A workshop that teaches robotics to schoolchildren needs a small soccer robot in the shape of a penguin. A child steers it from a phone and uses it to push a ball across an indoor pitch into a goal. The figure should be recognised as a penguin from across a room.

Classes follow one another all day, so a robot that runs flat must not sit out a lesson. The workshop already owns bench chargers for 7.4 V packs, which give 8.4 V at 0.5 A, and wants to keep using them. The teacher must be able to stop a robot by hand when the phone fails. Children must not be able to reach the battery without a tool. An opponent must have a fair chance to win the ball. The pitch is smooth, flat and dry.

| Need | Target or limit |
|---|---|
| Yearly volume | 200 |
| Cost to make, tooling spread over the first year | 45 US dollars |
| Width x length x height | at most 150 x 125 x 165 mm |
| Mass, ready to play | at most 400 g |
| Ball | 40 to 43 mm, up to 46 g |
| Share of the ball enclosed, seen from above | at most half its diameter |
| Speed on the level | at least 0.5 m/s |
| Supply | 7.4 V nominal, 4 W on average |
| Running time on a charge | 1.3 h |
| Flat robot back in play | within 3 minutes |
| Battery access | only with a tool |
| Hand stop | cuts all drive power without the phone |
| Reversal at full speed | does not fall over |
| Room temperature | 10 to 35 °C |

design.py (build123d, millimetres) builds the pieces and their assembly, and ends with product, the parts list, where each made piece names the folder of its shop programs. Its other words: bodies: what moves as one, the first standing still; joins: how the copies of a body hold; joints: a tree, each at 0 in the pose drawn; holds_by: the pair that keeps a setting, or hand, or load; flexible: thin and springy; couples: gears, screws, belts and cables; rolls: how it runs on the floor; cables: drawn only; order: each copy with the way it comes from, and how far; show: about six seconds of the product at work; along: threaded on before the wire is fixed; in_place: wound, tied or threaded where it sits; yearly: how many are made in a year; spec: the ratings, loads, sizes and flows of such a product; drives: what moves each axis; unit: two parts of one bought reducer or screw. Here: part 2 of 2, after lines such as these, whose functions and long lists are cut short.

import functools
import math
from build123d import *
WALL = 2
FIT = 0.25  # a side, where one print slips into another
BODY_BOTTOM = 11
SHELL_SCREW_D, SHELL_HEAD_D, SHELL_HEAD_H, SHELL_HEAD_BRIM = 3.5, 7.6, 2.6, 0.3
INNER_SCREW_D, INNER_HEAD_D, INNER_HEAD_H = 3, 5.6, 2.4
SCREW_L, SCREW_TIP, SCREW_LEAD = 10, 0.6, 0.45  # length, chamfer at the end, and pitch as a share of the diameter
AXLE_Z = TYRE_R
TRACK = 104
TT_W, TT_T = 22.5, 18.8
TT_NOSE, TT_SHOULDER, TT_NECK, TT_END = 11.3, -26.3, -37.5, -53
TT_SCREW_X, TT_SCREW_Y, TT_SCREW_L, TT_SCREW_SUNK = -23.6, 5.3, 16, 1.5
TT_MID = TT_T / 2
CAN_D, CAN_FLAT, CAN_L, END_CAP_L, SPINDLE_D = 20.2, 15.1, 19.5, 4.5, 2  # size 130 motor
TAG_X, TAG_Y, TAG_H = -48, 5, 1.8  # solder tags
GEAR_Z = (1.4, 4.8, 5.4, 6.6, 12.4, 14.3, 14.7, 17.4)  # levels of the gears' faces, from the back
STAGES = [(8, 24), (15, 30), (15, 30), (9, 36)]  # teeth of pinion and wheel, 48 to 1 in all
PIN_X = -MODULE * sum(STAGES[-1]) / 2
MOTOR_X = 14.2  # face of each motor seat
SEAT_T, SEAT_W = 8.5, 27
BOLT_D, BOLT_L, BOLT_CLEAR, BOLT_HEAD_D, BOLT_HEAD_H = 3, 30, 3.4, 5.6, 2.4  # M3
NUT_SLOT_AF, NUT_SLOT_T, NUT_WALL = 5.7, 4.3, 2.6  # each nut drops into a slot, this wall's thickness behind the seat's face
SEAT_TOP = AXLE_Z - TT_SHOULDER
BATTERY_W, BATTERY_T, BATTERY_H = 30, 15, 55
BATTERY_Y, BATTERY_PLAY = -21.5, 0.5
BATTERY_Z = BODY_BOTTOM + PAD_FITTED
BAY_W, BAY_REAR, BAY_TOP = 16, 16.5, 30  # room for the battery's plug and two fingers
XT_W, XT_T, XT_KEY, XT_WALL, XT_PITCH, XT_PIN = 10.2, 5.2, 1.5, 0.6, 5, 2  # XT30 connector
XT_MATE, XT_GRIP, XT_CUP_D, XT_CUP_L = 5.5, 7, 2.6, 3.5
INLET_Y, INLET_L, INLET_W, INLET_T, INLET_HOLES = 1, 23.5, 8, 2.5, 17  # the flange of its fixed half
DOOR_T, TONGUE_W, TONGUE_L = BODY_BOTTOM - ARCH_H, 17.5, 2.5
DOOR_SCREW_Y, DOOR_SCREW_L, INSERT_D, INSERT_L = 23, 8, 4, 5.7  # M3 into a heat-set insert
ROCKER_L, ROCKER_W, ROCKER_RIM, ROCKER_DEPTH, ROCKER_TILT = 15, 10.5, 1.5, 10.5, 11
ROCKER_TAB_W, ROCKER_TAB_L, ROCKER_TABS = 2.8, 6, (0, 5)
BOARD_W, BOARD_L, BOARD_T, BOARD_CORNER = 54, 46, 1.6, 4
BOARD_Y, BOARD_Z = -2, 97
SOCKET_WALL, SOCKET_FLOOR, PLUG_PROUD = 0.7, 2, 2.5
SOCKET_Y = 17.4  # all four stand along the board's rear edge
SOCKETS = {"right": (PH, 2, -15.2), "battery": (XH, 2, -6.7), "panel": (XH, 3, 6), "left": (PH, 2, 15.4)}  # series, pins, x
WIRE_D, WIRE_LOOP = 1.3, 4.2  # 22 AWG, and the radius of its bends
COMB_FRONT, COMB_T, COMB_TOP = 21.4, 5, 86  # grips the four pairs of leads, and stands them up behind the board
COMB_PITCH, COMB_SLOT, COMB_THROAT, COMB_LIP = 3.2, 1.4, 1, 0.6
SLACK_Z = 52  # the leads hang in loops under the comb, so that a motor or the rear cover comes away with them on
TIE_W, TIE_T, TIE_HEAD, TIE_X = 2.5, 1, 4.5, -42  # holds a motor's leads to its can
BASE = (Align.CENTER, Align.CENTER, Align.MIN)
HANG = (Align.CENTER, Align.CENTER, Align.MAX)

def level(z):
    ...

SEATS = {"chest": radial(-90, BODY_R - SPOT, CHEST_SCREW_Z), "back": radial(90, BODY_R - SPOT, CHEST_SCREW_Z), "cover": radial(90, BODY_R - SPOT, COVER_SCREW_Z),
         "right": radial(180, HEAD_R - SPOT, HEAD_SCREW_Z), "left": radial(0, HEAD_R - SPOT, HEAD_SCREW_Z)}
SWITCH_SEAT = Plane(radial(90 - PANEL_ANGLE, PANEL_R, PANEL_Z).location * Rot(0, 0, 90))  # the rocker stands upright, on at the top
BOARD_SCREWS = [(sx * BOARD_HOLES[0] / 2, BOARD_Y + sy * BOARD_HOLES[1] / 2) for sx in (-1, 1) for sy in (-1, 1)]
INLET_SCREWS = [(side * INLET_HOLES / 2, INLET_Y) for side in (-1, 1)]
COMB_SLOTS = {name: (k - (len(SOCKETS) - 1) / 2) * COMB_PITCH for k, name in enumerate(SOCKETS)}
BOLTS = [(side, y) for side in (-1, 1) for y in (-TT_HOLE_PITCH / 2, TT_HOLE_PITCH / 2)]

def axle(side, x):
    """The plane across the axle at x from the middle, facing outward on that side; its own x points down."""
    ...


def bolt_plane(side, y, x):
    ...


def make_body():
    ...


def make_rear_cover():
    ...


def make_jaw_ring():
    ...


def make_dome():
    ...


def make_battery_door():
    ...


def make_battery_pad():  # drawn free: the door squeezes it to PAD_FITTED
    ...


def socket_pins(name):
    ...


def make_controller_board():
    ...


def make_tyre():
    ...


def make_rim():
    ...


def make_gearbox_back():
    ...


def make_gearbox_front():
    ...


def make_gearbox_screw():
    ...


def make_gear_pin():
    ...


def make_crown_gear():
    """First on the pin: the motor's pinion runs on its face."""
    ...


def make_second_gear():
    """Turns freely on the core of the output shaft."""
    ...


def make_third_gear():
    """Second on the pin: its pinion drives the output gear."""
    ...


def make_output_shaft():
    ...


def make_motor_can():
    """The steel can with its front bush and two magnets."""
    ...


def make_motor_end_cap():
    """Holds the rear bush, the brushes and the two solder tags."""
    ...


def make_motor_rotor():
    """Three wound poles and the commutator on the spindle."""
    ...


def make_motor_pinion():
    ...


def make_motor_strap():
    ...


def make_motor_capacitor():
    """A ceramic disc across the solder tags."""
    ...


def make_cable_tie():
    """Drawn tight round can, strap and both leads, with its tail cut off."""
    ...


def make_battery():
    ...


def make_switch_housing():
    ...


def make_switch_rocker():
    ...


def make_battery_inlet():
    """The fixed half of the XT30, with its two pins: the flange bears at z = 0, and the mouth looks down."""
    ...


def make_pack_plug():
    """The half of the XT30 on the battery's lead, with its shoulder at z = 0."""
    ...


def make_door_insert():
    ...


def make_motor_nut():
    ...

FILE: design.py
def plug_section(series, count):
    """The plug's body with the key ribs on its front face; the row of pins lies on y = 0."""
    span = (count - 1) * series["pitch"]
    with BuildSketch() as section:
        with Locations((0, (series["front"] - series["back"]) / 2)):
            Rectangle(span + 2 * (series["end"] - SOCKET_WALL), series["front"] + series["back"] - 2 * SOCKET_WALL)
        with GridLocations(span, 0, 2, 1):
            Rectangle(0.8, series["front"], align=(Align.CENTER, Align.MIN))
    return section.sketch


def make_socket(name):
    series, count, _ = SOCKETS[name]
    with BuildPart() as socket:
        with Locations((0, (series["front"] - series["back"]) / 2)):
            Box((count - 1) * series["pitch"] + 2 * series["end"], series["front"] + series["back"], series["high"], align=BASE)
        extrude(level(SOCKET_FLOOR) * plug_section(series, count), amount=series["high"], mode=Mode.SUBTRACT)
        with Locations((0, 0, -3.2)), GridLocations(series["pitch"], 0, count, 1):
            Cylinder(series["drill"] / 2 - 0.05, series["high"] + 2.2, align=BASE)
    return socket.part


def make_plug(name):
    series, count, _ = SOCKETS[name]
    with BuildPart() as plug:
        extrude(level(SOCKET_FLOOR) * plug_section(series, count), amount=series["high"] + PLUG_PROUD - SOCKET_FLOOR)
        with Locations((0, (series["front"] - series["back"]) / 2, series["high"] + PLUG_PROUD)):  # lip for the fingers
            Box((count - 1) * series["pitch"] + 2 * series["end"], series["front"] + series["back"], 0.8, align=HANG)
        with GridLocations(series["pitch"], 0, count, 1):
            Cylinder(series["drill"] / 2 - 0.05, series["high"] - 0.5, align=BASE, mode=Mode.SUBTRACT)
    return plug.part


def make_pan_screw(d, length, head_d, head_h, point, brim=0):
    """A domed head with a cross recess, and a flat brim round it if it has one; point is the length of the chamfer at its end."""
    with BuildPart() as screw:
        with BuildSketch(Plane.XZ):
            with BuildLine():
                Polyline((0, head_h), (0, -length), (d / 2 - point * 0.5, -length), (d / 2, point - length), (d / 2, 0), (head_d / 2, 0), (head_d / 2, head_h * 0.2))
                TangentArc((0, head_h), (head_d / 2 - brim, head_h * 0.2), tangent=(1, 0))
                if brim:
                    Line((head_d / 2 - brim, head_h * 0.2), (head_d / 2, head_h * 0.2))
            make_face()
        revolve(axis=Axis.Z)
        for plane in (Plane.XZ, Plane.YZ):
            with BuildSketch(plane):
                Polygon((-d * 0.15, head_h * 0.15), (d * 0.15, head_h * 0.15), (d * 0.65, head_h + 0.1), (-d * 0.65, head_h + 0.1), align=None)
            extrude(amount=d * 0.12, both=True, mode=Mode.SUBTRACT)
    return screw.part


def make_shell_screw():
    return make_pan_screw(SHELL_SCREW_D, SCREW_L, SHELL_HEAD_D, SHELL_HEAD_H, SCREW_TIP, SHELL_HEAD_BRIM)


def make_inner_screw():
    return make_pan_screw(INNER_SCREW_D, SCREW_L, INNER_HEAD_D, INNER_HEAD_H, SCREW_TIP)


def make_motor_bolt():
    return make_pan_screw(BOLT_D, BOLT_L, BOLT_HEAD_D, BOLT_HEAD_H, 0.4)


def make_door_screw():
    return make_pan_screw(BOLT_D, DOOR_SCREW_L, BOLT_HEAD_D, BOLT_HEAD_H, 0.4)


def make_battery_socket():
    return make_socket("battery")


def make_panel_socket():
    return make_socket("panel")


def make_motor_socket():
    return make_socket("left")


def make_battery_plug():
    return make_plug("battery")


def make_panel_plug():
    return make_plug("panel")


def make_motor_plug():
    return make_plug("left")


# ---- Leads ----

def point(plane, *local):
    return [round(v, 2) for v in plane.from_local_coords(local)]


def wire(colour, *way):
    """A wire through (place, heading) pairs."""
    return {"d": WIRE_D, "finish": f"{colour} plastic", "through": [["chassis", [round(v, 2) for v in place], [round(v, 3) for v in heading]] for place, heading in way]}


def lead(socket, pin, colour, rise, low, *onward):
    """From a plug: up far enough to unplug it, over the board's rear edge, down through the comb to the height low, round a slack loop, and up again at rise."""
    x, top = socket_pins(socket)[pin], BOARD_Z + BOARD_T + SOCKETS[socket][0]["high"] + PLUG_PROUD
    crest, behind, second = top + WIRE_LOOP, SOCKET_Y + 2 * WIRE_LOOP, pin != 0
    down = Vector(COMB_SLOTS[socket], COMB_FRONT + COMB_LIP + COMB_SLOT * (0.5 + second), low - second * WIRE_D)
    up = Vector(*rise, down.Z)
    bottom = (down + up) / 2 + Vector(DOWN) * (up - down).length / 2
    return wire(colour, ((x, SOCKET_Y, top), UP), ((x, SOCKET_Y, crest), UP), ((x, SOCKET_Y + WIRE_LOOP, crest + WIRE_LOOP), BACK), ((x, behind, crest), DOWN),
                ((down.X, down.Y, COMB_TOP + WIRE_D), DOWN), (down, DOWN), (bottom, (up - down).normalized()), (up, UP), *onward)


def behind_seats(socket, pin):
    """Where a lead rises out of its slack loop."""
    return COMB_SLOTS[socket] + (pin - 0.5) * COMB_SLOT, SEAT_W / 2 + COMB_SLOT / 2 + FIT


def motor_lead(socket, side, pin, colour):
    """Forward between the motors, and up through the cable tie to its tag."""
    x, y, turn = MOTOR_X + TT_MID - (CAN_FLAT + WIRE_D) / 2, side * (-TAG_Y, TAG_Y)[pin], AXLE_Z - TIE_X - TIE_W / 2
    (rise_x, rise_y), z = behind_seats(socket, pin), turn - WIRE_LOOP
    return lead(socket, pin, colour, (rise_x, rise_y), SLACK_Z, ((rise_x, rise_y, z - WIRE_LOOP), UP), ((rise_x, rise_y - WIRE_LOOP, z), FRONT),
                ((side * (x - WIRE_LOOP), y, z), (side, 0, 0)), ((side * x, y, turn), UP), ((side * x, y, AXLE_Z - TAG_X - 0.2), UP))


def battery_lead(pin, colour):
    """Over the seats' rear wall, and down between them to the inlet."""
    (x, y), cup = behind_seats("battery", pin), (pin - 0.5) * XT_PITCH
    reach = (y - INLET_Y) / 2
    return lead("battery", pin, colour, (x, y), SLACK_Z, ((x, y, SEAT_TOP), UP), ((x, y - reach, SEAT_TOP + reach), FRONT), ((x, INLET_Y, SEAT_TOP), DOWN),
                ((cup, INLET_Y, BAY_TOP + XT_GRIP + XT_CUP_L), DOWN))


def pack_lead(side, colour):
    """The battery's own lead: past its plug, and round into it from below."""
    x, cup, z = side * (XT_W + BAY_W) / 4, side * XT_PITCH / 2, BAY_TOP - INLET_T - XT_GRIP - XT_CUP_L
    y = BAY_REAR - 2 * WIRE_LOOP
    return wire(colour, ((x, BATTERY_Y + BATTERY_T / 2, z + WIRE_LOOP), BACK), ((x, y, z + WIRE_LOOP), BACK), (((x + cup) / 2, y + WIRE_LOOP, z), Vector(cup - x, 0, -2 * WIRE_LOOP).normalized()),
                ((cup, y, z - WIRE_LOOP), FRONT), ((cup, INLET_Y + WIRE_LOOP, z - WIRE_LOOP), FRONT), ((cup, INLET_Y, z), UP))


def panel_lead(pin, colour, tag):
    """Under the left motor's loop, and up to its tag."""
    return lead("panel", pin, colour, tag[:2], SLACK_Z - 2 * WIRE_LOOP, (tag, UP))


UP, DOWN, FRONT, BACK = (0, 0, 1), (0, 0, -1), (0, -1, 0), (0, 1, 0)
SIDES = {"right": -1, "left": 1}  # the robot's own sides; the first copy of each pair is on its right

if __name__ == "__main__":
    motors = [axle(side, MOTOR_X).location for side in SIDES.values()]
    wheels = [axle(side, TRACK / 2).location for side in SIDES.values()]
    sockets = {name: Location((x, SOCKET_Y, BOARD_Z + BOARD_T)) for name, (_, _, x) in SOCKETS.items()}
    on_pin = Location((PIN_X, 0, 0))
    shell_screw, inner_screw, motor_bolt, motor_nut = make_shell_screw(), make_inner_screw(), make_motor_bolt(), make_motor_nut()
    rim, tyre, motor_socket, motor_plug = make_rim(), make_tyre(), make_motor_socket(), make_motor_plug()
    gearbox_back, gearbox_front, gearbox_screw, gear_pin = make_gearbox_back(), make_gearbox_front(), make_gearbox_screw(), make_gear_pin()
    crown_gear, second_gear, third_gear, output_shaft = make_crown_gear(), make_second_gear(), make_third_gear(), make_output_shaft()
    motor_can, motor_end_cap, motor_rotor, motor_pinion = make_motor_can(), make_motor_end_cap(), make_motor_rotor(), make_motor_pinion()
    motor_strap, motor_capacitor, cable_tie = make_motor_strap(), make_motor_capacitor(), make_cable_tie()
    assembly = Compound(children=[
        Location() * make_body(),  # Body-1
        Location() * make_rear_cover(),  # Rear cover-1
        Location() * make_jaw_ring(),  # Jaw ring-1
        Location() * make_dome(),  # Dome-1
        *[seat.location * shell_screw for seat in SEATS.values()],  # Shell screw
        *[place * rim for place in wheels],  # Rim
        *[place * tyre for place in wheels],  # Tyre
        *[place * gearbox_back for place in motors],  # Gearbox back
        *[place * gearbox_front for place in motors],  # Gearbox front
        *[place * Location((TT_SCREW_X, y, TT_SCREW_SUNK), (180, 0, 0)) * gearbox_screw for place in motors for y in (-TT_SCREW_Y, TT_SCREW_Y)],  # Gearbox screw
        *[place * Location((PIN_X, 0, TT_MID)) * gear_pin for place in motors],  # Gear pin
        *[place * on_pin * crown_gear for place in motors],  # Crown gear
        *[place * second_gear for place in motors],  # Second gear
        *[place * on_pin * third_gear for place in motors],  # Third gear
        *[place * output_shaft for place in motors],  # Output shaft
        *[place * motor_can for place in motors],  # Motor can
        *[place * motor_end_cap for place in motors],  # Motor end cap
        *[place * motor_rotor for place in motors],  # Motor rotor
        *[place * motor_pinion for place in motors],  # Motor pinion
        *[place * motor_strap for place in motors],  # Motor strap
        *[place * motor_capacitor for place in motors],  # Motor capacitor
        *[place * cable_tie for place in motors],  # Cable tie
        *[bolt_plane(side, y, MOTOR_X + TT_T).location * motor_bolt for side, y in BOLTS],  # Motor bolt
        *[bolt_plane(side, y, MOTOR_X - NUT_WALL).location * Rot(180, 0, 0) * motor_nut for side, y in BOLTS],  # Motor nut
        Location((0, BATTERY_Y, BATTERY_Z)) * make_battery(),  # Battery-1
        Location((0, INLET_Y, BAY_TOP - INLET_T)) * make_pack_plug(),  # Pack plug-1
        Location((0, INLET_Y, BAY_TOP)) * make_battery_inlet(),  # Battery inlet-1
        *[Location((x, y, BAY_TOP - INLET_T), (180, 0, 0)) * inner_screw for x, y in INLET_SCREWS],  # Inner screw
        Location((0, BATTERY_Y, BODY_BOTTOM)) * make_battery_pad(),  # Battery pad-1
        Location() * make_battery_door(),  # Battery door-1
        Location((0, DOOR_SCREW_Y, BODY_BOTTOM), (180, 0, 0)) * make_door_insert(),  # Door insert-1
        Location((0, DOOR_SCREW_Y, BODY_BOTTOM - WALL), (180, 0, 0)) * make_door_screw(),  # Door screw-1
        SWITCH_SEAT.location * make_switch_housing(),  # Switch housing-1
        SWITCH_SEAT.location * make_switch_rocker(),  # Switch rocker-1
        Location((0, BOARD_Y, BOARD_Z)) * make_controller_board(),  # Controller board-1
        *[Location((x, y, BOARD_Z + BOARD_T)) * inner_screw for x, y in BOARD_SCREWS],  # Inner screw
        sockets["battery"] * make_battery_socket(),  # Battery socket-1
        sockets["panel"] * make_panel_socket(),  # Panel socket-1
        *[sockets[name] * motor_socket for name in SIDES],  # Motor socket
        sockets["battery"] * make_battery_plug(),  # Battery plug-1
        sockets["panel"] * make_panel_plug(),  # Panel plug-1
        *[sockets[name] * motor_plug for name in SIDES],  # Motor plug
    ])

GEAR_MOTOR = "TT gearbox motor 1:48, 3-6 V, 200 rpm, 0.08 N m and 1 A stalled, shaft on one side"
WHEEL = "TT robot wheel 65 x 25, five spokes, rubber tyre"
SWITCH = "rectangular rocker switch 15 x 10.5, cut-out 13.5 x 8.5, 1-pole, 3 A"
GEAR_MOTOR_PARTS = {  # material, finish, grams
    "Gearbox back": ("ABS", "#f0c010 plastic", 3.4), "Gearbox front": ("ABS", "#f0c010 plastic", 3.4), "Gearbox screw": ("steel", "zinc steel", 0.45), "Gear pin": ("steel", "steel", 0.45),
    "Crown gear": ("acetal (POM)", "white plastic", 0.5), "Second gear": ("acetal (POM)", "white plastic", 1.2), "Third gear": ("acetal (POM)", "white plastic", 0.55), "Output shaft": ("acetal (POM)", "white plastic", 1.3),
    "Motor can": ("steel", "zinc steel", 10), "Motor end cap": ("PA6", "black plastic", 1.2), "Motor rotor": ("steel", "copper", 5.8), "Motor pinion": ("acetal (POM)", "white plastic", 0.06), "Motor strap": ("PC", "clear", 0.4)}
MESHES = [("third gear", "wheel", "Third gear", "Output shaft"), ("second gear", "third gear", "Second gear", "Third gear"),
          ("crown gear", "second gear", "Crown gear", "Second gear"), ("rotor", "crown gear", "Motor pinion", "Crown gear")]  # from the wheel back to the motor
PAIRS = [(n + 1, name, side) for n, (name, side) in enumerate(SIDES.items())]


def printed(folder):
    return {"folder": folder, "material": "PLA", "finish": "#ece9e4 plastic"}


def connector(name, grams, colour="white"):
    return {"bought": name, "material": "PA6", "finish": f"{colour} plastic", "grams": grams}


def forming_screw(d, finish, grams):
    return {"bought": f"pan-head thread-forming screw for plastics {d} x {SCREW_L}, cross recess, blunt end", "material": "steel", "finish": finish, "grams": grams,
            "threads": [{"male": True, "d": d, "pitch": -round(SCREW_LEAD * d, 2), "from": [0, 0, 0], "to": [0, 0, -SCREW_L]}]}


def put(copies, way, travel):
    return {"put": copies, "from": [round(v, 3) for v in way], "travel": travel}


def gear_motor(n):
    return [f"{part}-{n}" for part in GEAR_MOTOR_PARTS if part != "Gearbox screw"] + [f"Gearbox screw-{2 * n - 1}", f"Gearbox screw-{2 * n}"]


def shell_screw_step(name):
    return put([f"Shell screw-{list(SEATS).index(name) + 1}"], SEATS[name].z_dir, 15)


product = {
    "name": "Penguin soccer robot",
    "yearly": 200,
    "pieces": {
        "Body": printed("body"),
        "Rear cover": printed("rear_cover"),
        "Jaw ring": printed("jaw_ring"),
        "Dome": printed("dome"),
        "Battery door": printed("battery_door"),
        "Battery pad": {"folder": "battery_pad", "material": "foam", "finish": "black rubber"},
        "Controller board": {"folder": "controller_board", "material": "FR4", "finish": "green plastic"},
        "Rim": {"bought": WHEEL, "material": "ABS", "finish": "#e6ae0a plastic", "grams": 11},
        "Tyre": {"bought": WHEEL, "material": "rubber", "finish": "black rubber", "grams": 21},
        **{part: {"bought": GEAR_MOTOR, "material": material, "finish": finish, "grams": grams} for part, (material, finish, grams) in GEAR_MOTOR_PARTS.items()},
        "Motor capacitor": {"bought": "ceramic suppression capacitor 100 nF 50 V, leaded", "material": "ceramic", "finish": "#c8782a plastic", "grams": 0.2},
        "Cable tie": {"bought": "nylon cable tie 2.5 x 100", "material": "pa66", "finish": "black plastic", "grams": 0.2, "flexible": True},
        "Battery": {"bought": "lithium polymer battery pack 2S, 7.4 V, 0.85 Ah, 5 A, with balancing protection board and thermistor, 55 x 30 x 15", "material": "lithium polymer", "finish": "#2858b0 plastic", "grams": 50},
        "Switch housing": {"bought": SWITCH, "material": "pa66", "finish": "black plastic", "grams": 1.4},
        "Switch rocker": {"bought": SWITCH, "material": "pa66", "finish": "black plastic", "grams": 0.5},
        "Battery inlet": connector("XT30 male connector for panels, flange with two holes, 15 A", 1.5, "yellow"),
        "Pack plug": connector("XT30U female connector, 15 A", 1, "yellow"),
        "Battery socket": connector("JST XH socket B2B-XH-A, 2 pins, 3 A", 0.3),
        "Panel socket": connector("JST XH socket B3B-XH-A, 3 pins, 3 A", 0.4),
        "Motor socket": connector("JST PH socket B2B-PH-K, 2 pins, 2 A", 0.2),
        "Battery plug": connector("JST XH plug XHP-2 with crimp contacts, 3 A", 0.3),
        "Panel plug": connector("JST XH plug XHP-3 with crimp contacts, 3 A", 0.4),
        "Motor plug": connector("JST PH plug PHR-2 with crimp contacts, 2 A", 0.2),
        "Shell screw": forming_screw(SHELL_SCREW_D, "brass", 1),
        "Inner screw": forming_screw(INNER_SCREW_D, "zinc steel", 0.7),
        "Motor bolt": {"bought": "ISO7045 M3x30"},
        "Motor nut": {"bought": "ISO10511 M3"},
        "Door screw": {"bought": f"ISO7045 M3x{DOOR_SCREW_L}"},
        "Door insert": {"bought": f"INSERT M3x{INSERT_L}"},
    },
    "bodies": {
        "chassis": ["Body-1"],
        **{f"{name} {body}": [f"{part}-{n}" for part in parts] for n, name, _ in PAIRS for body, parts in (
            ("wheel", ("Rim", "Tyre", "Output shaft")), ("third gear", ("Third gear",)), ("second gear", ("Second gear",)), ("crown gear", ("Crown gear",)), ("rotor", ("Motor rotor", "Motor pinion")))},
        "rocker": ["Switch rocker-1"],
    },
    "joins": [
        *[[f"Rim-{n}", f"Output shaft-{n}", "press"] for n, _, _ in PAIRS],  # pushed on by hand; the shaft's two flats carry the torque
        *[[f"Motor capacitor-{n}", f"Motor end cap-{n}", "solder"] for n, _, _ in PAIRS],
        *[[f"Cable tie-{n}", f"Motor can-{n}", "tie"] for n, _, _ in PAIRS],  # closed by its own ratchet
        ["Switch housing-1", "Rear cover-1", "snap"],
        ["Battery pad-1", "Battery door-1", "glue"],  # the foam's own adhesive back
        ["Door insert-1", "Body-1", "press"],  # pressed in hot, so that the plastic flows round its knurls
        *[[f"{kind} socket-{n}", "Controller board-1", "solder"] for kind, n in (("Battery", 1), ("Panel", 1), ("Motor", 1), ("Motor", 2))],
        # The plugs are no press fit: their contacts' springs and a small detent hold them, and they pull out by hand
        *[[f"{kind} plug-{n}", f"{kind} socket-{n}", "press"] for kind, n in (("Battery", 1), ("Panel", 1), ("Motor", 1), ("Motor", 2))],
        ["Pack plug-1", "Battery inlet-1", "press"],  # the slit pins spring into its sleeves
    ],
    "joints": [
        *[{"name": f"{name} {body}", "type": "hinge", "on": "chassis", "moves": f"{name} {body}", "at": point(axle(side, MOTOR_X), x, 0, z), "axis": axis}
          for _, name, side in PAIRS for body, x, z, axis in (("wheel", 0, TT_T, [1, 0, 0]), ("third gear", PIN_X, GEAR_Z[5], [1, 0, 0]), ("second gear", 0, GEAR_Z[1], [1, 0, 0]),
                                                             ("crown gear", PIN_X, GEAR_Z[2], [1, 0, 0]), ("rotor", TT_SHOULDER, TT_MID, [0, 0, -side]))],
        {"name": "switch", "type": "hinge", "on": "chassis", "moves": "rocker", "at": point(SWITCH_SEAT, 0, 0, ROCKER_RIM / 2), "axis": [round(v, 4) for v in SWITCH_SEAT.y_dir], "range": [0, 2 * ROCKER_TILT], "holds_by": ["Switch rocker-1", "Switch housing-1"]},
    ],
    "couples": [{"follows": f"{name} {follower}", "drive": f"{name} {driver}", "ratio": -wheel / pinion, "between": [f"{small}-{n}", f"{large}-{n}"], "unit": True}
                for n, name, _ in PAIRS for (follower, driver, small, large), (pinion, wheel) in zip(MESHES, STAGES[::-1])],
    "drives": [{"joint": f"{name} wheel", "by": [f"Motor can-{n}", f"Motor rotor-{n}"], "rated": 0.02, "peak": 0.08, "speed": 1200, "brake": False} for n, name, _ in PAIRS],
    "rolls": {"along": [0, -1, 0], "wheels": [[f"{name} wheel", f"Tyre-{n}"] for n, name, _ in PAIRS]},
    # Rails: the battery gives 7.4 V (8.4 V full) and is asked for 2.3 A at most, through a 2.6 A resettable fuse and the rocker switch, which is the stop and cuts both drives.
    #   The motor rail follows a reverse-polarity MOSFET; an AP63203 makes 3.3 V, 0.35 A at most, for the ESP32-C3 radio module.
    # Driver: a pull-down keeps the DRV8833 asleep, with both bridges open, until the program raises IO10; so no wheel turns at switch-on, in reset or while it is programmed.
    # Right motor: bridge B, held to 1 A by its shunt and to 6 V by the pulse width that the module's program sets; red and black pair from the right PH plug to its tags.
    #   A resettable fuse of its own holds 0.5 A (rated torque takes 0.37 A) and opens on a jam; the module also reads the shunt, so that the program can stop a stalled motor sooner.
    # Left motor: bridge A, likewise from the left PH plug.
    # Switch: the outer pins of the three-pin panel plug.
    # Battery: its own lead and XT30 plug, the inlet behind the door, and a pair to the two-pin XH plug; a divider on the board lets the module read its voltage.
    #   Nothing charges it in the robot: one screw opens the door, and it is swapped, and charged outside on its own 8.4 V, 0.5 A charger.
    # There are no brakes, encoders or fans. The module is programmed through a header on the board; its program is no part of this design.
    "cables": [
        pack_lead(-1, "red"), pack_lead(1, "black"), battery_lead(0, "red"), battery_lead(1, "black"),
        *[motor_lead(name, side, pin, colour) for _, name, side in PAIRS for pin, colour in enumerate(("red", "black"))],
        *[panel_lead(pin, "red", point(SWITCH_SEAT, x, y, 1.5 - ROCKER_DEPTH - ROCKER_TAB_L)) for pin, x, y in zip((0, 2), ROCKER_TABS, (0, (ROCKER_TAB_W + WIRE_D) / 2))],
    ],
    # Inlet, motors and switch get their sleeved leads and plugs on the bench; the inlet's plug goes up between the seats, and the switch's through its cut-out.
    # As each goes in, its pair is pressed into the comb with the plug upright, so that jaw ring and board are lowered past them; the leads have no steps of their own
    "order": [
        {"put": ["Body-1"]},
        put(["Door insert-1"], DOWN, 10),
        put(["Battery inlet-1"], DOWN, 35),
        put(["Inner screw-1", "Inner screw-2"], DOWN, 30),
        put([f"Motor nut-{n}" for n in (1, 2, 3, 4)], UP, 12),
        *[step for n, name, side in PAIRS for step in (
            {"group": f"{name} motor", "steps": [{"put": gear_motor(n)}, put([f"Motor capacitor-{n}"], (-side, 0, 0), 10), {"put": [f"Cable tie-{n}"], "in_place": "tied"}]},
            put([f"@{name} motor"], UP, 80),
            put([f"Motor bolt-{2 * n - 1}", f"Motor bolt-{2 * n}"], (side, 0, 0), 35))],
        {"group": "rear panel", "steps": [{"put": ["Rear cover-1"]}, put(["Switch housing-1", "Switch rocker-1"], SWITCH_SEAT.z_dir, 22)]},
        put(["@rear panel"], UP, 30),
        shell_screw_step("cover"),
        put(["Jaw ring-1"], UP, 20),
        shell_screw_step("chest"),
        shell_screw_step("back"),
        {"group": "controller", "steps": [{"put": ["Controller board-1"]}, put(["Battery socket-1", "Panel socket-1", "Motor socket-1", "Motor socket-2"], UP, 10)]},
        put(["@controller"], UP, 25),
        put([f"Inner screw-{n}" for n in (3, 4, 5, 6)], UP, 25),
        put(["Battery plug-1", "Panel plug-1", "Motor plug-1", "Motor plug-2"], UP, 15),
        put(["Dome-1"], UP, 20),
        shell_screw_step("right"),
        shell_screw_step("left"),
        *[put([f"Rim-{n}", f"Tyre-{n}"], (side, 0, 0), 20) for n, _, side in PAIRS],
        put(["Battery-1"], DOWN, 70),
        put(["Pack plug-1"], DOWN, 25),
        {"group": "door", "steps": [{"put": ["Battery door-1"]}, put(["Battery pad-1"], UP, 5)]},
        {"put": ["@door"], "path": [[0, TONGUE_L + FIT, 0], [0, 0, -20]]},
        put(["Door screw-1"], DOWN, 12),
    ],
    "show": [
        {"move": {"switch": 2 * ROCKER_TILT}, "seconds": 0.4},
        {"move": {"roll": 70}, "seconds": 0.9},
        {"move": {"roll": 140}, "seconds": 0.9},
        {"move": {"roll": 20}, "seconds": 1.2},
        {"move": {"roll": 240}, "seconds": 0.8},
        {"move": {"roll": 0}, "seconds": 1.8},
    ],
    "spec": {"size": [129, 111, 148], "grams": 350, "volts": 7.4, "watts": 4, "run_hours": 1.3},
}
